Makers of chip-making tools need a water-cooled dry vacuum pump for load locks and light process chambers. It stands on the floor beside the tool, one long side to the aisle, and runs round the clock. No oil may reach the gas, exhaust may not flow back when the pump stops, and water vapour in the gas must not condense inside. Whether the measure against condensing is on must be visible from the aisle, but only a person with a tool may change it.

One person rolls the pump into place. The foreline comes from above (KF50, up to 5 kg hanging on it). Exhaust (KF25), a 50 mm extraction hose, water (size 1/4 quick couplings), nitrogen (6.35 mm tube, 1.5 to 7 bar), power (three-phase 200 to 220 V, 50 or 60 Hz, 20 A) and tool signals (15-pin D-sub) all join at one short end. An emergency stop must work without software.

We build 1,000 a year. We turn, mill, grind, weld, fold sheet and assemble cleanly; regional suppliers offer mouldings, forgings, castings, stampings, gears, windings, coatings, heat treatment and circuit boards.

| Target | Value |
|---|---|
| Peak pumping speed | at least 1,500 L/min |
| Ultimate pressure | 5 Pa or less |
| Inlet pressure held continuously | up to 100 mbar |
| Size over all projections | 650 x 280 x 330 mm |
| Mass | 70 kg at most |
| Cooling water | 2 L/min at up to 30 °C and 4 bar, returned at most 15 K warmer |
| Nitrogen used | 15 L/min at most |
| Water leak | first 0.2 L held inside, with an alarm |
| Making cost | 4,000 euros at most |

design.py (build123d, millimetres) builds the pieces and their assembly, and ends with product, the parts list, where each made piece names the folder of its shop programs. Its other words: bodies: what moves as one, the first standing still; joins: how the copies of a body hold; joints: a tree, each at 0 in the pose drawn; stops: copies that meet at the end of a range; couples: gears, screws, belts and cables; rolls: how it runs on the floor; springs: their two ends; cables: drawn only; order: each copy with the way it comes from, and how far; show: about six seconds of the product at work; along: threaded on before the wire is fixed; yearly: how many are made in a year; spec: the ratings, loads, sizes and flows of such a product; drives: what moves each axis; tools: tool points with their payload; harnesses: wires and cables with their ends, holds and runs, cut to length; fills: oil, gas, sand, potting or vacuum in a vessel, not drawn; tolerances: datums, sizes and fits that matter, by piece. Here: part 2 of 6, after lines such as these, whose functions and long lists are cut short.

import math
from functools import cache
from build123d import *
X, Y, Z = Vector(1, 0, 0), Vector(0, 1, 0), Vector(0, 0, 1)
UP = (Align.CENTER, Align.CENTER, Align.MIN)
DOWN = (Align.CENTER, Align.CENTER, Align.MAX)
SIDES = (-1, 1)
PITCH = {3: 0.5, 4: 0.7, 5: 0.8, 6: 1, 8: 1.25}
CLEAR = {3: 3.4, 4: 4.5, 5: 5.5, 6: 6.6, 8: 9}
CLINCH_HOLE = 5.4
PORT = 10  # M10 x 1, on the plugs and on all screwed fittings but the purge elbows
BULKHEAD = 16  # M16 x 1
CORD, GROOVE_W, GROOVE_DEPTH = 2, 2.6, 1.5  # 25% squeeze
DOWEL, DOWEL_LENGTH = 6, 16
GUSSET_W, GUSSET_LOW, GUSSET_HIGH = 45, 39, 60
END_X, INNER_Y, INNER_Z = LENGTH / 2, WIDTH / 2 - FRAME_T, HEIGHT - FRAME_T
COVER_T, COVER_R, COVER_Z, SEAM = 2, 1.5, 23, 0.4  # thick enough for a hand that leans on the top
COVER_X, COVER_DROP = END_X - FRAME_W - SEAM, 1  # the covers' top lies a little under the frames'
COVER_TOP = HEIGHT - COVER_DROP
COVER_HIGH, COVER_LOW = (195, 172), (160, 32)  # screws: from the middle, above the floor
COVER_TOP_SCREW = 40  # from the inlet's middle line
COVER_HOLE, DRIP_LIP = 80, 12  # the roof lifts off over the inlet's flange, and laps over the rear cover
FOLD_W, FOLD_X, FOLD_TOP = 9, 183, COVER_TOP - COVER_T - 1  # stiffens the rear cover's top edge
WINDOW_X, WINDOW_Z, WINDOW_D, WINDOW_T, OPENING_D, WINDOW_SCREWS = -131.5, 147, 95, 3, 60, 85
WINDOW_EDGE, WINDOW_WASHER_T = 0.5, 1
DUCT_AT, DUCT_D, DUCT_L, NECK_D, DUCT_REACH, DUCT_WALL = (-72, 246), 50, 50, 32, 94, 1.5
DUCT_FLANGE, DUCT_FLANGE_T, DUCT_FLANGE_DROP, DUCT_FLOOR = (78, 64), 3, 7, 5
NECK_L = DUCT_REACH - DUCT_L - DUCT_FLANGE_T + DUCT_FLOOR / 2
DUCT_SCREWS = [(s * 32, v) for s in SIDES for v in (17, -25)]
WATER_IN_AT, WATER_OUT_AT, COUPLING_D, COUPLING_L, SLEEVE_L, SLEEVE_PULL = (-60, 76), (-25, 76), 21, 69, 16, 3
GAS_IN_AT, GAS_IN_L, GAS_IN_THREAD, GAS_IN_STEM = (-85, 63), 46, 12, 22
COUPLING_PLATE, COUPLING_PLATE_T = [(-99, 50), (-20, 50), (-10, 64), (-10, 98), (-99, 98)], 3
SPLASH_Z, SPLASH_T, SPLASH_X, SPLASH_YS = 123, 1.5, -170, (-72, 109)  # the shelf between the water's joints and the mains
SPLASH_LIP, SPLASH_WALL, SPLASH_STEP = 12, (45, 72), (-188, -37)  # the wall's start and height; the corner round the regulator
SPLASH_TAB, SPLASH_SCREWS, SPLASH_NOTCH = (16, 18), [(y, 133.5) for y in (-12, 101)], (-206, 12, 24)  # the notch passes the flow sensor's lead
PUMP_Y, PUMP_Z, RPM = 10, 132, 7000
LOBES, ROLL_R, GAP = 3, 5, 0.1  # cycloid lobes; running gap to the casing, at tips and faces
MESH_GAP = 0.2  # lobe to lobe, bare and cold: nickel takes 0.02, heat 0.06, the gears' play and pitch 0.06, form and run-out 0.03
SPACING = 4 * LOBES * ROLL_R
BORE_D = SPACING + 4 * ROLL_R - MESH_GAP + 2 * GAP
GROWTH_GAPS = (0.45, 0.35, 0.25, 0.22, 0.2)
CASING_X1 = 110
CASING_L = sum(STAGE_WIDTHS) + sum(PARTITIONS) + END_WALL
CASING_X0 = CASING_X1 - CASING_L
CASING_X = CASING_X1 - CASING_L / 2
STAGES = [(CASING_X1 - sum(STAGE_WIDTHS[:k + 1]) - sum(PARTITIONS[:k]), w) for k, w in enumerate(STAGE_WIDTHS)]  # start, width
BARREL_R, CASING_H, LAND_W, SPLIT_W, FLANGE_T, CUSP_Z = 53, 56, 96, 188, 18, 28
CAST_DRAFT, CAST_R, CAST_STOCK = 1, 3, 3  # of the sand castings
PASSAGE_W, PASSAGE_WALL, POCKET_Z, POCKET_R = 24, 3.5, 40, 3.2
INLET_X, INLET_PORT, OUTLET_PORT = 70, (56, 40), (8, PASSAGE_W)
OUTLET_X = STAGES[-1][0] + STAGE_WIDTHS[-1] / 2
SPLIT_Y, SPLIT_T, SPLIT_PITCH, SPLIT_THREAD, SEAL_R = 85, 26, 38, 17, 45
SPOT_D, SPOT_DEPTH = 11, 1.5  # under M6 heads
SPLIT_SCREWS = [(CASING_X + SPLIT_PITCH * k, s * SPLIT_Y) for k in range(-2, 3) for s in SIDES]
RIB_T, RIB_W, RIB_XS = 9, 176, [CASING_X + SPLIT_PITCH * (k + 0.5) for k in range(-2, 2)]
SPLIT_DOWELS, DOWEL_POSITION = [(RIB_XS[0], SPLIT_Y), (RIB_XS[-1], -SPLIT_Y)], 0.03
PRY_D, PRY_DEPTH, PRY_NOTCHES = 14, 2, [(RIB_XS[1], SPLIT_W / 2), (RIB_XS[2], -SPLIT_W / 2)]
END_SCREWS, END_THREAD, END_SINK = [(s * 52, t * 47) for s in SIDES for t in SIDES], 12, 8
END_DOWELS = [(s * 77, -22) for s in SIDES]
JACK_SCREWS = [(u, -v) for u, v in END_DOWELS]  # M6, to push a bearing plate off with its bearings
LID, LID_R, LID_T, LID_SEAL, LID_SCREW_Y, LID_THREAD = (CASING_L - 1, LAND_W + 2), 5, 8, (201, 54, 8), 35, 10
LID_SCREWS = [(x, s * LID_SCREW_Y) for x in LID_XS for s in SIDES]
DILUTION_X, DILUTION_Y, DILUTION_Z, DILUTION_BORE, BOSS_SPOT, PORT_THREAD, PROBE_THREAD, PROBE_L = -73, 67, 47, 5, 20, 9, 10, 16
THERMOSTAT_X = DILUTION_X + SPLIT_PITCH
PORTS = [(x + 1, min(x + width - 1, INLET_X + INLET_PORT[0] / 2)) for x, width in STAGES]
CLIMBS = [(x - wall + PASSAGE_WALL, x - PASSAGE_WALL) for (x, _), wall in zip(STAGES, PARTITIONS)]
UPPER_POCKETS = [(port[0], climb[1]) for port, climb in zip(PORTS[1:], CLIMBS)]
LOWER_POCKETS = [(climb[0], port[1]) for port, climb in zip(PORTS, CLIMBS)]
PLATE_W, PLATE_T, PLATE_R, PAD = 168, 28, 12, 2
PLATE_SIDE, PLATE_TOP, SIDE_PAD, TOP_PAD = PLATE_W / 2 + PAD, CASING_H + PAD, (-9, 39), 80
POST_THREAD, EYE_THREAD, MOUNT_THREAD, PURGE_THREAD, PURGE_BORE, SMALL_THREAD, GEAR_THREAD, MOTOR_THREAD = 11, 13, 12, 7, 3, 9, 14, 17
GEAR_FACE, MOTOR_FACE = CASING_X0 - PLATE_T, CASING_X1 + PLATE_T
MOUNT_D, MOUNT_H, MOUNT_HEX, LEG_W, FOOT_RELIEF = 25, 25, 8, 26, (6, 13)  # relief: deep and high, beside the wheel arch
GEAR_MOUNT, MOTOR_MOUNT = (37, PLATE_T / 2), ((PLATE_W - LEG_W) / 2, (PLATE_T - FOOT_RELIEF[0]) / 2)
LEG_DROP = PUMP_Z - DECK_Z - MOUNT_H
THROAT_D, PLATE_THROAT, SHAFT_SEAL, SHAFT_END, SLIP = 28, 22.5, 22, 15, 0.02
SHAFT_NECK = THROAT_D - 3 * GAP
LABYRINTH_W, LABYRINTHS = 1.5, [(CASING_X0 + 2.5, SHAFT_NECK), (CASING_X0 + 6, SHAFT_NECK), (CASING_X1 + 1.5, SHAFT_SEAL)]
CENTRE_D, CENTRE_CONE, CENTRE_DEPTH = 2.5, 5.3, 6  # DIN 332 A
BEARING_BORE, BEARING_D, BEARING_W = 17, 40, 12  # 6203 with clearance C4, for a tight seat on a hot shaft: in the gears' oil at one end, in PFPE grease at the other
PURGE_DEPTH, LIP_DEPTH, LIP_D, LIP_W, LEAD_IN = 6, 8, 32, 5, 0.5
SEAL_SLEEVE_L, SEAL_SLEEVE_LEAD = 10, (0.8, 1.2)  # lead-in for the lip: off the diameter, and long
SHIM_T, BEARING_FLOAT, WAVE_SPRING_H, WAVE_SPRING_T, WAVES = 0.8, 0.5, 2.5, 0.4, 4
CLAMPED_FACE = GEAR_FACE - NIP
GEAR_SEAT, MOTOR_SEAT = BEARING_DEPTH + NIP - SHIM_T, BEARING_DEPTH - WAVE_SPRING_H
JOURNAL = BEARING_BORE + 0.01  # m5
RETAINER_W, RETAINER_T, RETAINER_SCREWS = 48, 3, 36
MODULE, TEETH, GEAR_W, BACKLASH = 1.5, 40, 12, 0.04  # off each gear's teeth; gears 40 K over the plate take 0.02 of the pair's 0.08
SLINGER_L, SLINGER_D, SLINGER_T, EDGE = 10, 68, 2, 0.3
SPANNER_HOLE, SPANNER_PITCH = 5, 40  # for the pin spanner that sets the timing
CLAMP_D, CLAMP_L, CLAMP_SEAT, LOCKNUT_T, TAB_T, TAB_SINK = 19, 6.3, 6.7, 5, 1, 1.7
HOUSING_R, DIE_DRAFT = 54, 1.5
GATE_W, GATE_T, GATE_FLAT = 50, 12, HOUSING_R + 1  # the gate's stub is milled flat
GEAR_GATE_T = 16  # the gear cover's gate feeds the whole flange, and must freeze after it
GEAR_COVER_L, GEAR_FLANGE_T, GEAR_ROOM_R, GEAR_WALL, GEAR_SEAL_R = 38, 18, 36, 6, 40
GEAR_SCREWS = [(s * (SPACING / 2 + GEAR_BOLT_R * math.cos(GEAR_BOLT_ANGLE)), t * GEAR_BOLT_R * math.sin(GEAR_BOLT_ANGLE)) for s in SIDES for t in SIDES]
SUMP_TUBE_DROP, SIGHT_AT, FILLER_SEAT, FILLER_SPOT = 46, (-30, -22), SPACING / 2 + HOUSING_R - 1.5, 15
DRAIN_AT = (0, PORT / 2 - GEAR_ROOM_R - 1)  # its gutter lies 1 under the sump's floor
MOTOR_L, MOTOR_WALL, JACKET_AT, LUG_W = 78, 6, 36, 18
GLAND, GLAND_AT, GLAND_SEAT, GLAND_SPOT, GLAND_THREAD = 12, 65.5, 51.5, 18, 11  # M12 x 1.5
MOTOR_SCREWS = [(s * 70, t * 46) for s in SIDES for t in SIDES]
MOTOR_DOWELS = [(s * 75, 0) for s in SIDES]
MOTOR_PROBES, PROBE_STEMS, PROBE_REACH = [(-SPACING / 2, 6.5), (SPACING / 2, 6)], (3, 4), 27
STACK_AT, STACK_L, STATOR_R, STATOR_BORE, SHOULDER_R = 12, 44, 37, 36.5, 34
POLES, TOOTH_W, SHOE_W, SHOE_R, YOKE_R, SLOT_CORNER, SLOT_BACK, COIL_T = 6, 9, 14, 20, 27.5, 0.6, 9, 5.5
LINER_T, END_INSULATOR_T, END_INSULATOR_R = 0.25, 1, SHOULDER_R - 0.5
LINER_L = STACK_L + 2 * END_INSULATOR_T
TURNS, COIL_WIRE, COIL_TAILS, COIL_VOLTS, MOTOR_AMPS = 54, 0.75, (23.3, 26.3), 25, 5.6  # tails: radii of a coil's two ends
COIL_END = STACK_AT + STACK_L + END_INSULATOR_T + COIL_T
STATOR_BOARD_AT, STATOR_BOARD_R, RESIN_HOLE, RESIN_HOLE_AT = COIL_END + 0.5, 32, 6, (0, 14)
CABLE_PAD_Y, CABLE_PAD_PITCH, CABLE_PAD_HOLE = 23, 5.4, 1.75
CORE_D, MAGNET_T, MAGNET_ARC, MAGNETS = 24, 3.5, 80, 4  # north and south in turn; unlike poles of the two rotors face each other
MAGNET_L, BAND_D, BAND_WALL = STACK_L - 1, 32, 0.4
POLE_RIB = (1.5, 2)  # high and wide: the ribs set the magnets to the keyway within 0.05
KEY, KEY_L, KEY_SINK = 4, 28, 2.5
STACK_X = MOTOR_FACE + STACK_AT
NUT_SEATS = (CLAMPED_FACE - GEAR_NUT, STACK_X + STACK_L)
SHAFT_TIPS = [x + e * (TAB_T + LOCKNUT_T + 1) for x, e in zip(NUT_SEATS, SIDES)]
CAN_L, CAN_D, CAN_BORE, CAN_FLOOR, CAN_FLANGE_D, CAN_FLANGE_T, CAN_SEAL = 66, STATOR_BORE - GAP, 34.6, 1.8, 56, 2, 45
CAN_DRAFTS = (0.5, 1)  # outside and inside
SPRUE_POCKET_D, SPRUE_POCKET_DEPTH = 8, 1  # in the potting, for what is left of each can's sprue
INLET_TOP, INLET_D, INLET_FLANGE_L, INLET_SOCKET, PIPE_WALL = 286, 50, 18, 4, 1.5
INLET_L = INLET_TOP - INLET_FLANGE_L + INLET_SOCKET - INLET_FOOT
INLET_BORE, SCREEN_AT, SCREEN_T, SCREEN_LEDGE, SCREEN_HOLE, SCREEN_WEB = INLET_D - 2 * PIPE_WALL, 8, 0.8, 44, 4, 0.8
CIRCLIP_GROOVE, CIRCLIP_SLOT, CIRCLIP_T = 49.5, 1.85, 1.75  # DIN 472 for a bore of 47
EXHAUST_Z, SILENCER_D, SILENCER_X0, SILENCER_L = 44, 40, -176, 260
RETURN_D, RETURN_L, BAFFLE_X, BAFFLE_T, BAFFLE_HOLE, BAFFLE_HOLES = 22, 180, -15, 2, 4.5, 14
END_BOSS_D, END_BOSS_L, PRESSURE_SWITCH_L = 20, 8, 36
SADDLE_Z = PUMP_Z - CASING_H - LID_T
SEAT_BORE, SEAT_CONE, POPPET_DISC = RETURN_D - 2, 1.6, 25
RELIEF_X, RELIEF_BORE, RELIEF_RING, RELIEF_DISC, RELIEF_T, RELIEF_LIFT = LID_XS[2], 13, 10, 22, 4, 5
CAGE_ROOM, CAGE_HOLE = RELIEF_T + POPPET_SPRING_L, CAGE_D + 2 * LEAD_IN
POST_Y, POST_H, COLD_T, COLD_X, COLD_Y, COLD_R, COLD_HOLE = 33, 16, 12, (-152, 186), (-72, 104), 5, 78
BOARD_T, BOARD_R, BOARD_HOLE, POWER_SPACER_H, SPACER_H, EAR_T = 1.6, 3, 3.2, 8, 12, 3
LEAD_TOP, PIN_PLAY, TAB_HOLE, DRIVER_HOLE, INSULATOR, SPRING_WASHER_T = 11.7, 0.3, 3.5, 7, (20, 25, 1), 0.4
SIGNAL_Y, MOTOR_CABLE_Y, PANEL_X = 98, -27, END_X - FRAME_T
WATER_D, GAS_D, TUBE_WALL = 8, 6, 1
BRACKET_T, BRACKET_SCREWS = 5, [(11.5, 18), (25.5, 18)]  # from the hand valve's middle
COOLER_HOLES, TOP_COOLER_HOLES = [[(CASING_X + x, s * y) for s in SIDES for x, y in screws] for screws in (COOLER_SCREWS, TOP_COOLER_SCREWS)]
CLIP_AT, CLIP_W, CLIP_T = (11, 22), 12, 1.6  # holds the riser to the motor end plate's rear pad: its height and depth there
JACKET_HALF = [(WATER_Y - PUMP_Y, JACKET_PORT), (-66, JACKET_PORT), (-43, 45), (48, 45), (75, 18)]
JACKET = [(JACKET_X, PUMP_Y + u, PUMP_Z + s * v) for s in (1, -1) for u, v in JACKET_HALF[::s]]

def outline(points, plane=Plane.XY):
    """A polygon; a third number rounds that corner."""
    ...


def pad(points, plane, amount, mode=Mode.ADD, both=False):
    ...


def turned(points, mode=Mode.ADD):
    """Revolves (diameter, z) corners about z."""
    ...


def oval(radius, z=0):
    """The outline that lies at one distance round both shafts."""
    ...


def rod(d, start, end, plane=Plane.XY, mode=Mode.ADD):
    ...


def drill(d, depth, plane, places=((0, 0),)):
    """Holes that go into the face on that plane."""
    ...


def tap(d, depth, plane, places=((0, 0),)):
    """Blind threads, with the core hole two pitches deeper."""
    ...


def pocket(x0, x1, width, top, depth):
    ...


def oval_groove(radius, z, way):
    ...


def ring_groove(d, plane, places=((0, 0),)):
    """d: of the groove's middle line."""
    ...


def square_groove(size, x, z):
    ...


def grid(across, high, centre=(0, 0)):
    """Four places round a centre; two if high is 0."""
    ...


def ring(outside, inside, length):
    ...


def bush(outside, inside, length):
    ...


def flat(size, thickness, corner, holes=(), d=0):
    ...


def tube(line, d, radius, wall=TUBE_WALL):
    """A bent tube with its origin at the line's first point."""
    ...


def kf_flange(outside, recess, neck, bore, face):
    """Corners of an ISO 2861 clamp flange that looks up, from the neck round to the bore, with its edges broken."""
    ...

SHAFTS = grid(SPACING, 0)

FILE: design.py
def make_coupling_plate():  # stiffens the end wall where the hoses pull
    with BuildPart() as part:
        with BuildSketch(Plane.YZ):
            add(outline([(*corner, 4) for corner in COUPLING_PLATE]))
            for d, places in ((BULKHEAD, [WATER_IN_AT, WATER_OUT_AT]), (GAS_IN_THREAD, [GAS_IN_AT])):
                with Locations(*places):
                    Circle((d + 0.5) / 2, mode=Mode.SUBTRACT)
        extrude(amount=COUPLING_PLATE_T)
    return part.part


def make_splash_guard():
    t, bend, (front, rear), (notch_x, *notch_ys), (wall_y, wall_h) = SPLASH_T, 2 * SPLASH_T, SPLASH_YS, SPLASH_NOTCH, SPLASH_WALL
    root, edge, close, relief = bend - PANEL_X, SPLASH_X - bend, LEAD_IN - PANEL_X, rear - SPLASH_TAB[0] - 2
    with BuildPart() as part:
        pad([(edge, 0), (SPLASH_X, 0, bend), (SPLASH_X, wall_h), (SPLASH_X - t, wall_h), (SPLASH_X - t, t, t), (edge - t, t), (edge - t, 0)], Plane.XZ.offset(-rear), rear - front)
        pad([(front, 0), (rear, 0), (rear, wall_h, 3), (wall_y, wall_h, 3), (wall_y, SPLASH_LIP, 3), (front, SPLASH_LIP, 3)], Plane.YZ, -END_X, Mode.INTERSECT)
        pad([(edge, front), (edge, rear), (root, rear), (root, relief), (close, relief), (close, notch_ys[1]), *[(notch_x, y, 5) for y in notch_ys[::-1]],
             (root, notch_ys[0]), (root, SPLASH_STEP[1], 3), (*SPLASH_STEP, 3), (SPLASH_STEP[0], front, 3)], Plane.XY, t)
        for y, _ in SPLASH_SCREWS:
            pad([(root + t, 0), (-PANEL_X, 0, bend), (-PANEL_X, SPLASH_TAB[1]), (t - PANEL_X, SPLASH_TAB[1]), (t - PANEL_X, t, t), (root + t, t)],
                Plane.XZ.offset(-y), SPLASH_TAB[0] / 2, both=True)
        drill(CLINCH_HOLE, t, Plane.YZ.offset(t - PANEL_X), [(y, z - SPLASH_Z) for y, z in SPLASH_SCREWS])
    return part.part


def cover_side(side):
    """Clips a cover's corners to the gussets, and makes its four screw holes."""
    face, clip = Plane((0, side * (INNER_Y + COVER_T), 0), X * -side, Y * side), END_X - GUSSET_W - SEAM
    for e in SIDES:
        pad([(e * clip, COVER_Z), (e * clip, GUSSET_LOW), (e * COVER_X, GUSSET_HIGH), (e * COVER_X, COVER_Z)], face, -COVER_T, Mode.SUBTRACT)
    drill(CLEAR[4], COVER_T, face, [(e * x, z) for x, z in (COVER_HIGH, COVER_LOW) for e in SIDES])


def brushed(cover):
    """A cover with the edges of its outline and openings broken on both sides. The ends of the rear one's fold lie under the roof."""
    def across(edge):
        return math.isclose(edge.length, COVER_T)

    with BuildPart() as part:
        add(cover)
        cuts = part.faces().filter_by(lambda face: any(map(across, face.edges())) and not math.isclose(abs(face.center().X), FOLD_X))
        chamfer([e for e in cuts.edges() if not across(e) and not (e.is_closed and e.radius < CLINCH_HOLE)], EDGE)
    return part.part


def front_cover_sheet():
    """The front and the whole roof are one sheet, so that no seam lies over the drive."""
    front, back, under, bend = -INNER_Y - COVER_T, INNER_Y + COVER_T + SEAM, COVER_TOP - COVER_T, COVER_R + COVER_T
    face, roof = Plane.XZ.offset(-front), Plane.XY.offset(COVER_TOP)
    with BuildPart() as part:
        pad([(-INNER_Y, COVER_Z), (front, COVER_Z), (front, COVER_TOP, bend), (back + COVER_T, COVER_TOP, bend), (back + COVER_T, COVER_TOP - DRIP_LIP),
             (back, COVER_TOP - DRIP_LIP), (back, under, COVER_R), (-INNER_Y, under, COVER_R)], Plane.YZ, COVER_X, both=True)
        cover_side(-1)
        drill(OPENING_D, COVER_T, face, [(WINDOW_X, WINDOW_Z)])
        drill(CLINCH_HOLE, COVER_T, face, [(WINDOW_X, WINDOW_Z + s * WINDOW_SCREWS / 2) for s in SIDES])
        drill(CLEAR[4], COVER_T, roof, grid(2 * COVER_HIGH[0], 2 * COVER_TOP_SCREW, (0, PUMP_Y)))
        drill(COVER_HOLE, COVER_T, roof, [(INLET_X, PUMP_Y)])
    return part.part


def make_front_cover():
    return brushed(front_cover_sheet())


def rear_cover_sheet():  # it swings out at the bottom and drops from under the roof's lip
    outer, bend = INNER_Y + COVER_T, COVER_R + COVER_T
    with BuildPart() as part:
        pad([(INNER_Y, COVER_Z), (outer, COVER_Z), (outer, FOLD_TOP, bend), (outer - FOLD_W, FOLD_TOP), (outer - FOLD_W, FOLD_TOP - COVER_T),
             (INNER_Y, FOLD_TOP - COVER_T, COVER_R)], Plane.YZ, FOLD_X, both=True)
        with Locations((0, INNER_Y + COVER_T / 2, COVER_Z)):
            Box(2 * COVER_X, COVER_T, FOLD_TOP - bend - COVER_Z, align=UP)
        cover_side(1)
    return part.part


def make_rear_cover():
    return brushed(rear_cover_sheet())


def make_window():
    with BuildPart() as part:
        Cylinder(WINDOW_D / 2, WINDOW_T, align=UP)
        chamfer(part.edges().sort_by(Axis.Z)[-1], WINDOW_EDGE)
        drill(CLEAR[4], WINDOW_T, Plane.XY.offset(WINDOW_T), [(0, s * WINDOW_SCREWS / 2) for s in SIDES])
    return part.part


def make_duct_flange():
    with BuildPart() as part:
        with BuildSketch():
            with Locations((0, -DUCT_FLANGE_DROP)):
                RectangleRounded(*DUCT_FLANGE, 6)
            Circle(NECK_D / 2 - DUCT_WALL, mode=Mode.SUBTRACT)
        extrude(amount=DUCT_FLANGE_T)
        drill(CLEAR[4], DUCT_FLANGE_T, Plane.XY.offset(DUCT_FLANGE_T), DUCT_SCREWS)
    return part.part


def make_duct_neck():
    return ring(NECK_D, NECK_D - 2 * DUCT_WALL, NECK_L)


def make_duct_spigot():  # takes a 50 extraction hose
    bore, socket, throat = DUCT_D - 2 * DUCT_WALL, NECK_D + 0.2, NECK_D - 2 * DUCT_WALL
    with BuildPart() as part:
        turned([(socket, EDGE), (socket + 2 * EDGE, 0), (DUCT_D, 0, 1.5), (DUCT_D, DUCT_L - 0.5), (DUCT_D - 1, DUCT_L), (bore + 2 * EDGE, DUCT_L),
                (bore, DUCT_L - EDGE), (bore, DUCT_FLOOR, 1), (throat + 2 * EDGE, DUCT_FLOOR), (throat, DUCT_FLOOR - EDGE), (throat, DUCT_FLOOR / 2),
                (socket, DUCT_FLOOR / 2)])
    return part.part


# ---------------------------------------------------------------- Roots block

def barrel_section(x, land):
    """Both barrels, with the land on top and the split flange below."""
    with BuildSketch(Plane.YZ.offset(x)) as section:
        SlotCenterToCenter(SPACING, 2 * BARREL_R)
        split(bisect_by=Plane.XZ, keep=Keep.BOTTOM)
        Trapezoid(land + 2, CASING_H + CAST_STOCK + CAST_R, 90 - CAST_DRAFT, align=(Align.CENTER, Align.MIN))
        with Locations((0, SPLIT_T)):
            Rectangle(SPLIT_W + 10, SPLIT_T + CAST_STOCK, align=(Align.CENTER, Align.MAX))
        fillet([v for v in section.vertices() if 0 < v.Y < CASING_H and abs(v.X) < SPLIT_W / 2], CAST_R + 1)
        fillet(section.vertices().group_by(Axis.Y)[-1], CAST_R - 1)
    return section.sketch


@cache
def casing_casting():
    """One pattern for both halves, parted under the split face, with stock on that face, the land and the ends."""
    parting, top, neck = Plane.XY.offset(-CAST_STOCK), CASING_H + CAST_STOCK, CASING_L / 2 - FLANGE_T
    quarter = [(CASING_L / 2 + CAST_STOCK + 1, PLATE_W / 2), (neck - 1, PLATE_W / 2, CAST_R), (neck - 5, SPLIT_W / 2, 2 * CAST_R)]
    half = quarter + [(-p[0], *p[1:]) for p in quarter[::-1]]
    shoulder = [(SPLIT_W / 2 + 1, -CAST_STOCK), (SPLIT_W / 2 + 1, SPLIT_T), (DILUTION_Y, top, 2 * CAST_R)]
    with BuildPart() as part:
        extrude(barrel_section(CASING_X0, 2 * (DILUTION_Y + PAD)), CASING_L, dir=X)  # wide enough for the coolers, the dilution port and the probe
        with BuildSketch(parting):
            with Locations(*[(x, 0) for x in RIB_XS]):
                SlotOverall(RIB_W, RIB_T, rotation=90)
            with Locations((CASING_X0, 0), (CASING_X1, 0)):
                Rectangle(2 * FLANGE_T, SPLIT_W + 20)
        extrude(amount=top + 4 * CAST_R + 1, taper=CAST_DRAFT)
        fillet(part.edges(Select.NEW).filter_by_position(Axis.Z, SPLIT_T - 1, 2 * top), CAST_R)
        plan = outline([(CASING_X + s * p[0], s * p[1], *p[2:]) for s in SIDES for p in half], parting)
        extrude(plan, top + CAST_STOCK + 0.5, dir=Z, taper=CAST_DRAFT, mode=Mode.INTERSECT)
        pad(shoulder + [(-p[0], *p[1:]) for p in shoulder[::-1]], Plane.YZ.offset(CASING_X), CASING_L, Mode.INTERSECT, both=True)
    return part.part


CASING_ENDS = (Plane((CASING_X0, 0, 0), -Y, -X), Plane.YZ.offset(CASING_X1))
SPLIT_FACE = Plane((0, 0, 0), X, -Z)


@cache
def casing_half():
    """What is machined alike in both halves, with the split face at z = 0 and the land at the top."""
    with BuildPart() as part:
        add(casing_casting())
        with Locations((CASING_X, 0, 0)):
            Box(CASING_L, SPLIT_W + 2, CASING_H, align=UP, mode=Mode.INTERSECT)
        drill(THROAT_D, CASING_L, CASING_ENDS[1], SHAFTS)
        for x, width in STAGES:
            with BuildSketch(Plane.YZ.offset(x)):
                with Locations(*SHAFTS):
                    Circle(BORE_D / 2)
                Rectangle(SPACING, 2 * CUSP_Z)
            extrude(amount=width, mode=Mode.SUBTRACT)
        for way in PORTS[1:] + CLIMBS:
            pocket(*way, PASSAGE_W, CASING_H, CASING_H)
        square_groove(LID_SEAL, CASING_X, CASING_H)
        tap(5, LID_THREAD, Plane.XY.offset(CASING_H), LID_SCREWS)
        for face in CASING_ENDS:
            tap(6, END_THREAD, face, [p for p in END_SCREWS if p[1] > 0])
    return part.part


def make_upper_casing():
    front, *rear = [Plane((x, s * DILUTION_Y, DILUTION_Z), X, Y * s) for x, s in ((DILUTION_X, -1), (DILUTION_X, 1), (THERMOSTAT_X, 1))]
    with BuildPart() as part:
        add(casing_half())
        pocket(INLET_X - INLET_PORT[0] / 2, INLET_X + INLET_PORT[0] / 2, INLET_PORT[1], CASING_H, CASING_H)
        for way in UPPER_POCKETS:
            pocket(*way, PASSAGE_W, CASING_H, CASING_H - POCKET_Z)
        drill(CLEAR[6], SPLIT_T, SPLIT_FACE, SPLIT_SCREWS)
        drill(SPOT_D, SPOT_DEPTH, Plane.XY.offset(SPLIT_T), SPLIT_SCREWS)
        drill(DOWEL + SLIP, DOWEL_LENGTH / 2 + 1, SPLIT_FACE, [(x, -y) for x, y in SPLIT_DOWELS])
        drill(PRY_D, PRY_DEPTH, SPLIT_FACE, PRY_NOTCHES)
        for face in (front, *rear):
            rod(BOSS_SPOT, 0, SPLIT_T, face, Mode.SUBTRACT)
        tap(PORT, PORT_THREAD, front)
        drill(DILUTION_BORE, DILUTION_Y, front)
        for face in rear:
            tap(6, PROBE_THREAD, face)
        tap(5, LID_THREAD, Plane.XY.offset(CASING_H), TOP_COOLER_HOLES)
    return part.part


def make_lower_casing():  # drawn as it is cast, land upward
    with BuildPart() as part:
        add(casing_half())
        pocket(*PORTS[0], PASSAGE_W, CASING_H, CASING_H)
        for way in LOWER_POCKETS:
            pocket(*way, PASSAGE_W, CASING_H, CASING_H - POCKET_Z)
        with Locations(*[(CASING_X, s * (SPACING / 2 + SEAL_R)) for s in SIDES]):
            Box(CASING_L, GROOVE_W, GROOVE_DEPTH, align=UP, mode=Mode.SUBTRACT)
        drill(6, SPLIT_THREAD, SPLIT_FACE, SPLIT_SCREWS)
        drill(6 - PITCH[6], SPLIT_T + 1, SPLIT_FACE, SPLIT_SCREWS)
        drill(DOWEL, DOWEL_LENGTH / 2, SPLIT_FACE, SPLIT_DOWELS)
        tap(5, LID_THREAD, Plane.XY.offset(CASING_H), COOLER_HOLES)
        for face in CASING_ENDS:
            drill(DOWEL, DOWEL_LENGTH / 2, face, [(u, -v) for u, v in END_DOWELS])
    return part.part


def closing_plate():
    with BuildPart() as part:
        with BuildSketch(), Locations((CASING_X, 0)):
            RectangleRounded(*LID, LID_R)
        extrude(amount=LID_T)
        drill(CLEAR[5], LID_T, Plane.XY.offset(LID_T), LID_SCREWS)
    return part.part


def make_top_plate():
    with BuildPart() as part:
        add(closing_plate())
        drill(INLET_D - 2 * PIPE_WALL, LID_T, Plane.XY.offset(LID_T), [(INLET_X, 0)])
        drill(INLET_D + 0.2, INLET_SOCKET, Plane.XY.offset(LID_T), [(INLET_X, 0)])
    return part.part


def outlet_slot(x, top, depth):
    pocket(x - OUTLET_PORT[0] / 2, x + OUTLET_PORT[0] / 2, OUTLET_PORT[1], top, depth)


def make_bottom_plate():
    with BuildPart() as part:
        add(closing_plate())
        outlet_slot(OUTLET_X, LID_T, LID_T)
        with Locations(SPLIT_FACE), Locations((RELIEF_X, 0)):
            CounterSinkHole(RELIEF_BORE / 2, RELIEF_BORE / 2 + SEAT_CONE, counter_sink_angle=90)
    return part.part


def lobe_point(angle):
    """Epicycloid tips and hypocycloid valleys, set in by half the gap between the lobes; a tip lies at angle 0."""
    pitch_r, step = SPACING / 2, math.pi / LOBES
    flank = math.floor(angle / step + 0.5 + 1e-9)
    side, rolled = (-1) ** flank, (angle / step + 0.5 - flank) * math.pi
    out, along = math.sin(rolled), -side * math.cos(rolled)
    reach = side * 2 * ROLL_R * math.sin(rolled) - MESH_GAP / 2
    r, t = pitch_r + reach * out, reach * along
    return r * math.cos(angle) - t * math.sin(angle), r * math.sin(angle) + t * math.cos(angle)


def lobe_section(x):
    count = 24
    with BuildSketch(Plane.YZ.offset(x)) as sketch:
        with BuildLine():
            for flank in range(2 * LOBES):
                Spline([lobe_point((flank - 0.5 + k / count) * math.pi / LOBES) for k in range(count + 1)])
        make_face()
    return sketch.sketch


def shaft_end(e):
    """(x, diameter) at each corner of one end of the shaft, from the seal sleeve's shoulder out to the tip."""
    nut, tip, face = NUT_SEATS[e > 0], SHAFT_TIPS[e > 0], (CLAMPED_FACE, MOTOR_FACE)[e > 0]
    shoulder = face - e * (BEARING_W + SEAL_SLEEVE_L)
    step, seat, relief = face + e * ((STACK_AT if e > 0 else SLINGER_L) - 1), SHAFT_END - SLIP, SHAFT_END - 1.6
    return [(shoulder, SHAFT_SEAL), (shoulder, BEARING_BORE - 0.4), (shoulder + e * 1.2, BEARING_BORE - 0.4), (shoulder + e * 2, JOURNAL),  # grinding relief
            (face, JOURNAL), (face, BEARING_BORE - SLIP), (step - e * LEAD_IN, BEARING_BORE - SLIP), (step, BEARING_BORE - 2 * LEAD_IN),
            (step, seat), (nut - e * 1.5, seat), (nut - e * 0.7, relief), (nut + e * 0.7, relief),  # thread relief
            (nut + e * 0.7, SHAFT_END), (tip - e, SHAFT_END), (tip, SHAFT_END - 2)]


def centre_hole(e):
    tip, cone = SHAFT_TIPS[e > 0], (CENTRE_CONE - CENTRE_D) / 2 / math.tan(math.radians(30))
    return [(tip, CENTRE_CONE), (tip - e * cone, CENTRE_D), (tip - e * CENTRE_DEPTH, CENTRE_D), (tip - e * CENTRE_DEPTH, 0)]


LOBE_SPANS = [(x + GAP, x + width - gap) for (x, width), gap in zip(STAGES, GROWTH_GAPS)]
SHAFT_MIDDLE = [(CASING_X0 + 0.5, SHAFT_SEAL), (CASING_X0 + 0.5, SHAFT_NECK), (LOBE_SPANS[0][1], SHAFT_NECK), (LOBE_SPANS[0][1], SHAFT_SEAL)]
# Middle, length and depth: for the motor's key, and for the tab of each lock washer
KEYWAYS = [(STACK_X + STACK_L / 2, KEY_L, KEY_SINK), *[(tip, 2 * abs(tip - nut) + KEY + 1, TAB_SINK) for tip, nut in zip(SHAFT_TIPS, NUT_SEATS)]]


def make_rotor():
    shaft = (shaft_end(-1) + centre_hole(-1))[::-1] + SHAFT_MIDDLE + shaft_end(1) + centre_hole(1)
    with BuildPart() as part:
        revolve(outline([(x, d / 2) for x, d in shaft]), Axis.X)
        for x, d in LABYRINTHS:
            with Locations(Plane.YZ.offset(x)):
                add(ring(d + 1, d - 2, LABYRINTH_W), mode=Mode.SUBTRACT)
        for start, end in LOBE_SPANS:
            extrude(lobe_section(start), end - start, dir=X)
        for x, length, depth in KEYWAYS:
            with BuildSketch(Plane.XY.offset(SHAFT_END / 2 - depth)), Locations((x, 0)):
                SlotOverall(length, KEY)
            extrude(amount=KEY, mode=Mode.SUBTRACT)
    return part.part


@cache
def plate_casting(mount_y):
    """A bearing plate's pattern, with stock on the faces, the feet and three raised pads."""
    w, h, inner, outer = PLATE_W / 2, CASING_H, mount_y - LEG_W / 2, mount_y + LEG_W / 2
    side, top, foot, (low, high) = PLATE_SIDE + CAST_STOCK, PLATE_TOP + CAST_STOCK, -LEG_DROP - CAST_STOCK, SIDE_PAD
    corner = [(outer + 2, -h, 8), (w, -h, PLATE_R)] if outer < w else []
    half = [(inner - 6, -h, 8), (inner, foot), (outer, foot), *corner, (w, low - 4, CAST_R), (side, low), (side, high),
            (w - 4, h, PLATE_R), (TOP_PAD / 2 + 4, h, CAST_R), (TOP_PAD / 2, top)]
    with BuildPart() as part:
        plan = outline(half + [(-p[0], *p[1:]) for p in half[::-1]], Plane.XY.offset(-CAST_STOCK))
        extrude(plan, PLATE_T + 2 * CAST_STOCK, dir=Z, taper=CAST_DRAFT)
    return part.part


def plate_bores(seat):
    """(diameter, floor) of throat, purge chamber, lip seal's seat and bearing's seat."""
    return [(PLATE_THROAT, 0), (THROAT_D, PURGE_DEPTH - 2), (LIP_D, LIP_DEPTH), (BEARING_D, seat)]


def bearing_plate(front, seat, mount):
    """The casing's side is z = 0. front: the side of x that takes the purge; seat: where the bearing's bore begins."""
    face, purge, top = Plane.XY.offset(PLATE_T), Plane((front * PLATE_SIDE, 0, PURGE_DEPTH), Y, X * front), Plane((0, PLATE_TOP, PLATE_T / 2), X, Y)
    with BuildPart() as part:
        add(plate_casting(mount[0]))
        with Locations((0, PLATE_TOP, 0)):
            Box(2 * PLATE_SIDE, PLATE_TOP + LEG_DROP, PLATE_T, align=(Align.CENTER, Align.MAX, Align.MIN), mode=Mode.INTERSECT)
        for d, floor in plate_bores(seat):
            drill(d, PLATE_T - floor, face, SHAFTS)
        for d in (LIP_D, BEARING_D):
            chamfer(part.edges().filter_by(GeomType.CIRCLE).filter_by(lambda e: abs(2 * e.radius - d) < 0.01).group_by(Axis.Z)[-1], LEAD_IN)
        oval_groove(SEAL_R, 0, 1)
        drill(CLEAR[6], PLATE_T, face, END_SCREWS)
        drill(SPOT_D, END_SINK, face, END_SCREWS)
        drill(DOWEL + SLIP, PLATE_T, face, END_DOWELS)
        drill(6, PLATE_T, face, JACK_SCREWS)
        drill(CLEAR[6], PLATE_T - END_THREAD, face, JACK_SCREWS)
        tap(5, PURGE_THREAD, purge)
        drill(PURGE_BORE, PLATE_SIDE + SPACING / 2, purge)
        tap(6, POST_THREAD, top, grid(2 * POST_Y, 0))
        tap(8, EYE_THREAD, top)  # for an eye bolt
        tap(6, MOUNT_THREAD, Plane((0, -LEG_DROP, mount[1]), X, -Y), grid(2 * mount[0], 0))
    return part.part


RETAINER_HOLES = [p for shaft in SHAFTS for p in grid(RETAINER_SCREWS, RETAINER_SCREWS, shaft)]
BRACKET_HOLES = [(WINDOW_Z + v - PUMP_Z, CASING_X0 - WINDOW_X - u) for u, v in BRACKET_SCREWS]
CLIP_SEAT = Plane((PLATE_SIDE, *CLIP_AT), Z, X)


def make_gear_end_plate():
    face = Plane.XY.offset(PLATE_T)
    with BuildPart() as part:
        add(bearing_plate(1, GEAR_SEAT, GEAR_MOUNT))
        oval_groove(GEAR_SEAL_R, PLATE_T, -1)
        tap(6, GEAR_THREAD, face, GEAR_SCREWS)
        tap(4, SMALL_THREAD, face, RETAINER_HOLES)
        tap(4, SMALL_THREAD, Plane.YZ.offset(PLATE_SIDE), BRACKET_HOLES)
    return part.part

def make_motor_end_plate():
    with BuildPart() as part:
        add(bearing_plate(-1, MOTOR_SEAT, MOTOR_MOUNT))
        with Locations((0, -LEG_DROP, PLATE_T)):
            Box(2 * PLATE_SIDE, 2 * FOOT_RELIEF[1], FOOT_RELIEF[0], align=DOWN, mode=Mode.SUBTRACT)
        face = Plane.XY.offset(PLATE_T)
        ring_groove(CAN_SEAL + CORD, face, SHAFTS)
        tap(6, MOTOR_THREAD, face, MOTOR_SCREWS)
        drill(DOWEL, DOWEL_LENGTH / 2, face, MOTOR_DOWELS)
        tap(4, SMALL_THREAD, CLIP_SEAT)
    return part.part


def make_seal_sleeve():  # the lip's hardened track, clamped between the shaft's shoulder and the bearing
    (less, long), mouth = SEAL_SLEEVE_LEAD, BEARING_BORE + 2 * EDGE
    with BuildPart() as part:
        turned([(BEARING_BORE, EDGE), (mouth, 0), (SHAFT_SEAL - less, 0), (SHAFT_SEAL, long), (SHAFT_SEAL, SEAL_SLEEVE_L - long),
                (SHAFT_SEAL - less, SEAL_SLEEVE_L), (mouth, SEAL_SLEEVE_L), (BEARING_BORE, SEAL_SLEEVE_L - EDGE)])
    return part.part


def make_bearing_shim():
    """Sets the gap at the lobes' faces toward the gears. It is chosen by the step from the seat's floor to the seal sleeve,
    plus the offset between the bearing's rings under the wave spring's load."""
    return ring(BEARING_D - 0.4, LIP_D + 1, SHIM_T)


def make_bearing_retainer():
    with BuildPart() as part:
        add(flat((RETAINER_W, RETAINER_W), RETAINER_T, 6, grid(RETAINER_SCREWS, RETAINER_SCREWS), CLEAR[4]))
        Hole(BEARING_D / 2 - 3)
    return part.part


def make_oil_slinger():  # dips deeper than the gears, and throws oil over them and the bearings
    with BuildPart() as part:
        add(bush(SHAFT_SEAL, BEARING_BORE, SLINGER_L))
        with Locations((0, 0, SLINGER_L - SLINGER_T - 1)):
            add(ring(SLINGER_D, SHAFT_SEAL, SLINGER_T))
        chamfer(part.edges().filter_by(GeomType.CIRCLE).group_by(SortBy.RADIUS)[-1], EDGE)
    return part.part


def make_gear_spacer():  # in the slinger's place on the rear shaft
    return bush(SHAFT_SEAL, BEARING_BORE, SLINGER_L)


def gear_blank(stock=0):
    """The turned wheel; stock is left in the bores and on the faces for grinding."""
    tip, bore, seat, back, front = MODULE * (TEETH + 2), SHAFT_END - 2 * stock, CLAMP_D - 2 * stock, -stock, GEAR_W + stock
    with BuildPart() as part:
        turned([(bore, LEAD_IN + stock), (SHAFT_END + 2 * (LEAD_IN + stock), back), (tip, back), (tip, front), (CLAMP_D + 2 * (LEAD_IN + stock), front),
                (seat, GEAR_W - LEAD_IN - stock), (seat, CLAMP_SEAT, 0.6), (bore, CLAMP_SEAT)])
    return part.part


def polar(r, angle):
    return r * math.cos(angle), r * math.sin(angle)


def involute(r):
    """Half the angle that a tooth takes at that radius, and the pressure angle there."""
    pitch_r, pressure = MODULE * TEETH / 2, math.radians(20)
    angle = math.acos(pitch_r * math.cos(pressure) / r)
    return (math.pi * MODULE / 2 - BACKLASH) / (2 * pitch_r) + math.tan(pressure) - pressure - math.tan(angle) + angle, angle


def make_timing_gear():  # its flanks are ground, for 22 m/s
    root_r, pitch_r, tip_r = [MODULE * (TEETH / 2 + high) for high in (-1.25, 0, 1)]
    flank = [(r, involute(r)[0]) for r in (root_r + 0.4 * MODULE, pitch_r, tip_r)]
    foot, step = flank[0][1] + 0.3 * MODULE / root_r, 2 * math.pi / TEETH
    with BuildPart() as part:
        with BuildSketch():
            with BuildLine():
                for a in (k * step for k in range(TEETH)):
                    for s in SIDES:
                        arc = ThreePointArc([polar(r, a + s * half) for r, half in flank])
                        TangentArc(arc @ 0, polar(root_r, a + s * foot), tangent=-(arc % 0))
                    ThreePointArc([polar(tip_r, a + s * flank[-1][1]) for s in (-1, 0, 1)])
                    ThreePointArc([polar(root_r, a + turn) for turn in (foot, step / 2, step - foot)])
            make_face()
        extrude(amount=GEAR_W)
        add(gear_blank(), mode=Mode.INTERSECT)
        drill(SPANNER_HOLE, GEAR_W, Plane.XY.offset(GEAR_W), grid(SPANNER_PITCH, 0))
    return part.part


SUMP_AXIS = Plane((0, -SUMP_TUBE_DROP, GEAR_FLANGE_T / 2), Z, X)
FILLER = Plane((-FILLER_SEAT, 0, GEAR_FLANGE_T / 2), Y, -X)  # looks at the rear cover


def gate_stub(part, parting, reach, thick=GATE_T, root=1.5):
    """The gate of a die casting, on top of its oval."""
    with BuildSketch(Plane.XY.offset(parting)) as sketch, Locations((0, HOUSING_R - 4)):
        Rectangle(GATE_W, reach + 4, align=(Align.CENTER, Align.MIN))
    extrude(sketch.sketch, thick / 2, both=True, taper=DIE_DRAFT)
    fillet(part.edges(Select.NEW).filter_by(Axis.X), root)


def gear_cover_casting(stock=0, gate=2):
    """Parted at the sump tube; stock lies on the joint face."""
    parting = GEAR_FLANGE_T / 2
    with BuildPart() as part:
        for amount in (parting, -parting - stock):
            extrude(oval(HOUSING_R, parting), amount, taper=DIE_DRAFT)
        extrude(oval(GEAR_ROOM_R + GEAR_WALL, GEAR_FLANGE_T), GEAR_COVER_L - GEAR_FLANGE_T, taper=DIE_DRAFT)
        fillet(part.edges().group_by(Axis.Z)[-1], 2)
        mouth = oval(GEAR_ROOM_R + stock * math.tan(math.radians(DIE_DRAFT)), -stock)
        extrude(mouth, GEAR_COVER_L - GEAR_WALL + stock, taper=DIE_DRAFT, mode=Mode.SUBTRACT)
        level = part.faces().filter_by(Plane.XY)
        shelf, floor = [level.sort_by(lambda f: abs(f.center().Z - z))[0] for z in (GEAR_FLANGE_T, GEAR_COVER_L - GEAR_WALL)]
        fillet(shelf.inner_wires()[0].edges() + floor.edges(), 1.5)
        rod(WATER_D + 6, -66, 66, SUMP_AXIS)
        gate_stub(part, parting, gate, GEAR_GATE_T, 0.8)
    return part.part


def make_gear_cover():  # cast round the sump tube
    face = Plane.XY.offset(GEAR_COVER_L)
    with BuildPart() as part:
        add(gear_cover_casting())
        split(bisect_by=Plane((0, GATE_FLAT, 0), X, -Y))
        rod(WATER_D, -PLATE_W / 2, PLATE_W / 2, SUMP_AXIS, Mode.SUBTRACT)
        drill(CLEAR[6], GEAR_FLANGE_T, Plane.XY.offset(GEAR_FLANGE_T), GEAR_SCREWS)
        drill(BULKHEAD, GEAR_WALL, face, [SIGHT_AT])
        drill(PORT, GEAR_COVER_L, face, [DRAIN_AT])
        rod(FILLER_SPOT, 0, PAD, FILLER, Mode.SUBTRACT)
        drill(PORT, PORT_THREAD, FILLER)
        drill(PORT - 1, HOUSING_R - GEAR_ROOM_R, FILLER)
    return part.part


# ---------------------------------------------------------------- motor

def motor_room(mode, stock=0):
    """The room as it is cast; its mouth is then opened out for the stator."""
    mouth = SHOULDER_R + (STACK_AT + STACK_L + stock) * math.tan(math.radians(DIE_DRAFT))
    with BuildPart() as room:
        extrude(oval(mouth, -stock), MOTOR_L - MOTOR_WALL + stock, taper=DIE_DRAFT)
        fillet(room.edges().group_by(Axis.Z)[-1], 1)
    add(room.part, mode=mode)


def jacket_insert():
    """The room that the jacket tube takes in the motor frame."""
    return Pos(*JACKET_HALF[0], JACKET_AT) * Plane.YZ.to_local_coords(tube(JACKET, WATER_D, 2 * WATER_D, WATER_D / 2))


def motor_frame_casting(stock=0, gate=2):
    """Parted at the jacket tube; stock lies on the joint face."""
    with BuildPart() as part:
        extrude(oval(HOUSING_R, JACKET_AT), MOTOR_L - JACKET_AT, taper=DIE_DRAFT)
        fillet(part.edges().group_by(Axis.Z)[-1], 3)
        with BuildSketch(Plane.XY.offset(JACKET_AT)) as lugs:
            SlotCenterToCenter(SPACING, 2 * HOUSING_R)
            for u, v in MOTOR_SCREWS:
                SlotCenterPoint((0.85 * u, 0.75 * v), (u, v), LUG_W)
            fillet([v for v in lugs.vertices() if abs(v.X) > SPACING / 2 + 1 and math.hypot(abs(v.X) - SPACING / 2, v.Y) < HOUSING_R + 0.1], CAST_R)
        extrude(amount=-JACKET_AT - stock, taper=DIE_DRAFT)
        gate_stub(part, JACKET_AT, gate)
        motor_room(Mode.SUBTRACT, stock)
    return part.part


GLAND_FACE = Plane((0, GLAND_SEAT, GLAND_AT), X, Y)


def make_motor_frame():  # cast round the jacket tube
    lugs = Plane.XY.offset(JACKET_AT)
    with BuildPart() as part:
        add(motor_frame_casting())
        add(jacket_insert(), mode=Mode.SUBTRACT)
        with Locations((0, GATE_FLAT, JACKET_AT)):
            Box(GATE_W + 2, GATE_T, GATE_T + 2, align=(Align.CENTER, Align.MIN, Align.CENTER), mode=Mode.SUBTRACT)
        extrude(oval(STATOR_R), STACK_AT + STACK_L, mode=Mode.SUBTRACT)
        chamfer(part.faces().sort_by(Axis.Z)[0].inner_wires()[0].edges(), LEAD_IN)
        drill(CLEAR[6], JACKET_AT, lugs, MOTOR_SCREWS)
        drill(SPOT_D, SPOT_DEPTH, lugs, MOTOR_SCREWS)
        drill(DOWEL + SLIP, DOWEL_LENGTH / 2 + 1, SPLIT_FACE, MOTOR_DOWELS)
        drill(GLAND_SPOT, 4, GLAND_FACE.offset(4), [(0, 0), *MOTOR_PROBES])
        drill(6, PROBE_THREAD, GLAND_FACE, MOTOR_PROBES)
        drill(6 - PITCH[6], GLAND_SEAT - SHOULDER_R + 2, GLAND_FACE, MOTOR_PROBES)
        drill(GLAND, GLAND_THREAD, GLAND_FACE)
        drill(GLAND - 1.5, GLAND_SEAT - SHOULDER_R + 2, GLAND_FACE)
    return part.part


def slot_wall(inset=0):
    """Corners of the slot beside the tooth that lies along x, from shoe to shoe."""
    pitch, corner = 2 * math.pi / POLES, SLOT_CORNER - inset
    shoe, flank, yoke = SHOE_R + inset, TOOTH_W / 2 + inset, YOKE_R - inset
    near = [(shoe, SHOE_W / 2), (shoe, flank, corner), (yoke, flank, corner)]
    far = [(x * math.cos(pitch) + y * math.sin(pitch), x * math.sin(pitch) - y * math.cos(pitch), *r) for x, y, *r in near[::-1]]
    return [*near, (yoke, yoke * math.tan(pitch / 2), SLOT_BACK - inset), *far]


def lamination(radius, thickness):
    slot = outline(slot_wall() + [(SHOE_W / 2 / math.tan(math.pi / POLES), SHOE_W / 2)])
    with BuildPart() as part:
        with BuildSketch():
            SlotCenterToCenter(SPACING, 2 * radius)
            with Locations(*SHAFTS):
                Circle(STATOR_BORE / 2, mode=Mode.SUBTRACT)
                with PolarLocations(0, POLES):
                    add(slot, mode=Mode.SUBTRACT)
        extrude(amount=thickness)
    return part.part


@cache
def make_stator_core():
    return lamination(STATOR_R - 0.03, STACK_L)


@cache
def make_end_insulator():  # keeps the end turns off the stack's edges
    return lamination(END_INSULATOR_R, END_INSULATOR_T)


@cache
def make_slot_liner():
    with BuildPart() as part:
        pad(slot_wall() + slot_wall(LINER_T)[::-1], Plane.XY, LINER_L / 2, both=True)
    return part.part


@cache
def make_stator_coil():  # round the tooth that lies along x
    liner = make_slot_liner()
    with BuildPart() as part:
        with BuildSketch(Plane.YZ.offset(SHOE_R + LINER_T)):
            RectangleRounded(TOOTH_W + 2 * (LINER_T + COIL_T), LINER_L + 2 * COIL_T, COIL_T - 0.5)
            Rectangle(TOOTH_W + 2 * LINER_T, LINER_L, mode=Mode.SUBTRACT)
        extrude(amount=YOKE_R - SHOE_R - 2 * LINER_T)
        for turn in (0, -360 / POLES):
            add(liner, rotation=(0, 0, turn), mode=Mode.SUBTRACT)
        with Locations(*[(r, 0, LINER_L / 2 + COIL_T) for r in COIL_TAILS]):
            Cylinder(COIL_WIRE / 2, STATOR_BOARD_AT - COIL_END + BOARD_T + 1, align=UP)
    return part.part


def stator_board_blank():
    with BuildPart() as part:
        extrude(oval(STATOR_BOARD_R), BOARD_T)
        drill(STATOR_BORE + 1, BOARD_T, Plane.XY.offset(BOARD_T), SHAFTS)
        drill(RESIN_HOLE, BOARD_T, Plane.XY.offset(BOARD_T), [RESIN_HOLE_AT])
    return part.part


def make_stator_board():  # joins the twelve coils in star, four to a phase, and takes the motor's cable
    with BuildPart() as part:
        add(stator_board_blank())
        with Locations(*SHAFTS), PolarLocations(0, POLES), Locations(*[(r, 0) for r in COIL_TAILS]):
            Hole((COIL_WIRE + PIN_PLAY) / 2)
        with Locations((0, CABLE_PAD_Y)), GridLocations(CABLE_PAD_PITCH, 0, 3, 1):
            Hole(CABLE_PAD_HOLE / 2)
    return part.part


def make_stator_potting():
    core, insulator, winding, board = make_stator_core(), make_end_insulator(), (make_slot_liner(), make_stator_coil()), stator_board_blank()
    with BuildPart() as part:
        extrude(oval(STATOR_R), STACK_AT)
        motor_room(Mode.ADD)
        with Locations((0, 0, STACK_AT)):
            add(core, mode=Mode.SUBTRACT)
        with Locations((0, 0, STACK_AT - END_INSULATOR_T), (0, 0, STACK_AT + STACK_L)):
            add(insulator, mode=Mode.SUBTRACT)
        with Locations((0, 0, STACK_AT + STACK_L / 2)), Locations(*SHAFTS), PolarLocations(0, POLES):
            for piece in winding:
                add(piece, mode=Mode.SUBTRACT)
        with Locations((0, 0, STATOR_BOARD_AT)):
            add(board, mode=Mode.SUBTRACT)
        for stem, place in zip(PROBE_STEMS, MOTOR_PROBES):
            drill(stem, PROBE_REACH, GLAND_FACE, [place])
        drill(STATOR_BORE, CAN_L, Plane.XY.offset(CAN_L), SHAFTS)
        drill(SPRUE_POCKET_D, SPRUE_POCKET_DEPTH, Plane.XY.offset(CAN_L + SPRUE_POCKET_DEPTH), SHAFTS)
        drill(CAN_FLANGE_D, CAN_FLANGE_T, Plane.XY.offset(CAN_FLANGE_T), SHAFTS)
        chamfer(part.edges().filter_by(GeomType.CIRCLE).filter_by(lambda e: abs(2 * e.radius - STATOR_BORE) < 0.01).group_by(Axis.Z)[0], LEAD_IN)
    return part.part


def make_motor_can():  # keeps the vacuum from the windings; the potting backs its wall and flange
    relief = BEARING_D + 1
    end_d, end_bore = [d - 2 * (CAN_L - CAN_FLOOR) * math.tan(math.radians(draft)) for d, draft in zip((CAN_D, CAN_BORE), CAN_DRAFTS)]
    with BuildPart() as part:
        turned([(relief + 1, 0), (CAN_FLANGE_D, 0), (CAN_FLANGE_D - 0.2, CAN_FLANGE_T), (CAN_D, CAN_FLANGE_T, LEAD_IN), (end_d, CAN_L, 1 + CAN_FLOOR),
                (0, CAN_L), (0, CAN_L - CAN_FLOOR), (end_bore, CAN_L - CAN_FLOOR, 1), (CAN_BORE, BEARING_FLOAT, 1), (relief, BEARING_FLOAT)])
    return part.part


def make_rotor_core():
    with BuildPart() as part:
        with BuildSketch():
            Circle(CORE_D / 2)
            with PolarLocations(CORE_D / 2, MAGNETS, 180 / MAGNETS):
                Rectangle(2 * POLE_RIB[0], POLE_RIB[1])
            Circle(SHAFT_END / 2, mode=Mode.SUBTRACT)
            Rectangle(KEY + 0.04, SHAFT_END / 2 - KEY_SINK + KEY + 0.3, align=(Align.CENTER, Align.MIN), mode=Mode.SUBTRACT)
        extrude(amount=STACK_L)
    return part.part


def make_rotor_magnet():
    with BuildPart() as part:
        with BuildSketch(Plane.XZ), Locations((CORE_D / 2 + 0.03, 0)):
            Rectangle(MAGNET_T, MAGNET_L, align=(Align.MIN, Align.CENTER))
        revolve(axis=Axis.Z, revolution_arc=MAGNET_ARC)
    return part.part


def make_magnet_sleeve():  # holds the magnets in if their glue lets go
    return ring(BAND_D, BAND_D - 2 * BAND_WALL, MAGNET_L)


def make_rotor_spacer():
    return bush(SHAFT_SEAL, BEARING_BORE, STACK_AT)


# ---------------------------------------------------------------- inlet and exhaust

def make_inlet_pipe():
    return ring(INLET_D, INLET_BORE, INLET_L)


def make_inlet_flange():  # KF50 to ISO 2861
    socket, neck, groove = INLET_D + 0.2, INLET_D + 4, SCREEN_AT + SCREEN_T
    with BuildPart() as part:
        turned([(INLET_BORE, SCREEN_AT), (SCREEN_LEDGE, SCREEN_AT), (SCREEN_LEDGE, INLET_SOCKET), (socket, INLET_SOCKET), (socket, 0), (neck, 0),
                *kf_flange(75, 52.2, neck, INLET_BORE, INLET_FLANGE_L)])
        rod(CIRCLIP_GROOVE, groove, groove + CIRCLIP_SLOT, mode=Mode.SUBTRACT)
    return part.part


def make_inlet_screen():  # keeps wafer chips, screws and fingers from the rotors
    holes = [place.position for place in HexLocations((SCREEN_HOLE + SCREEN_WEB) / 2, 13, 13)]
    middle = min(holes, key=abs)
    with BuildPart() as part:
        with BuildSketch():
            Circle(INLET_BORE / 2 - LEAD_IN)
            with Locations(*[p - middle for p in holes if abs(p - middle) < (SCREEN_LEDGE - SCREEN_HOLE) / 2]):
                RegularPolygon(SCREEN_HOLE / 2, 6, major_radius=False, mode=Mode.SUBTRACT)
        extrude(amount=SCREEN_T)
    return part.part


def make_silencer_shell():
    with BuildPart() as part:
        rod(SILENCER_D, 0, SILENCER_L, Plane.YZ)
        rod(SILENCER_D - 2 * PIPE_WALL, 0, SILENCER_L, Plane.YZ, Mode.SUBTRACT)
        outlet_slot(OUTLET_X - SILENCER_X0, SILENCER_D, SILENCER_D)
        drill(CAGE_HOLE, SILENCER_D, Plane.XY.offset(SILENCER_D), [(RELIEF_X - SILENCER_X0, 0)])
    return part.part


def make_silencer_tube():  # leads the gas back from the shut end
    return ring(RETURN_D, RETURN_D - 2 * TUBE_WALL, RETURN_L)


def make_silencer_baffle():
    with BuildPart() as part:
        add(ring(SILENCER_D - 2 * PIPE_WALL - 0.3, RETURN_D + 0.1, BAFFLE_T))
        with PolarLocations((SILENCER_D - 2 * PIPE_WALL + RETURN_D) / 4, BAFFLE_HOLES):
            Hole(BAFFLE_HOLE / 2)
    return part.part


def make_silencer_end():  # with the port for the pressure switch
    with BuildPart() as part:
        turned([(PORT, 0), (SILENCER_D, 0), (SILENCER_D, BAFFLE_T), (END_BOSS_D, BAFFLE_T, 1), (END_BOSS_D, END_BOSS_L), (PORT, END_BOSS_L)])
    return part.part


def saddle(size, high):
    """A block that is welded onto the silencer's shell and screwed under the bottom plate."""
    with BuildPart() as part:
        add(flat(size[:2], high, size[2], [(0, s * LID_SCREW_Y) for s in SIDES], CLEAR[5]))
        rod(SILENCER_D, -size[0], size[0], Plane((0, 0, high - SADDLE_Z + EXHAUST_Z), Y, X), Mode.SUBTRACT)
    return part.part
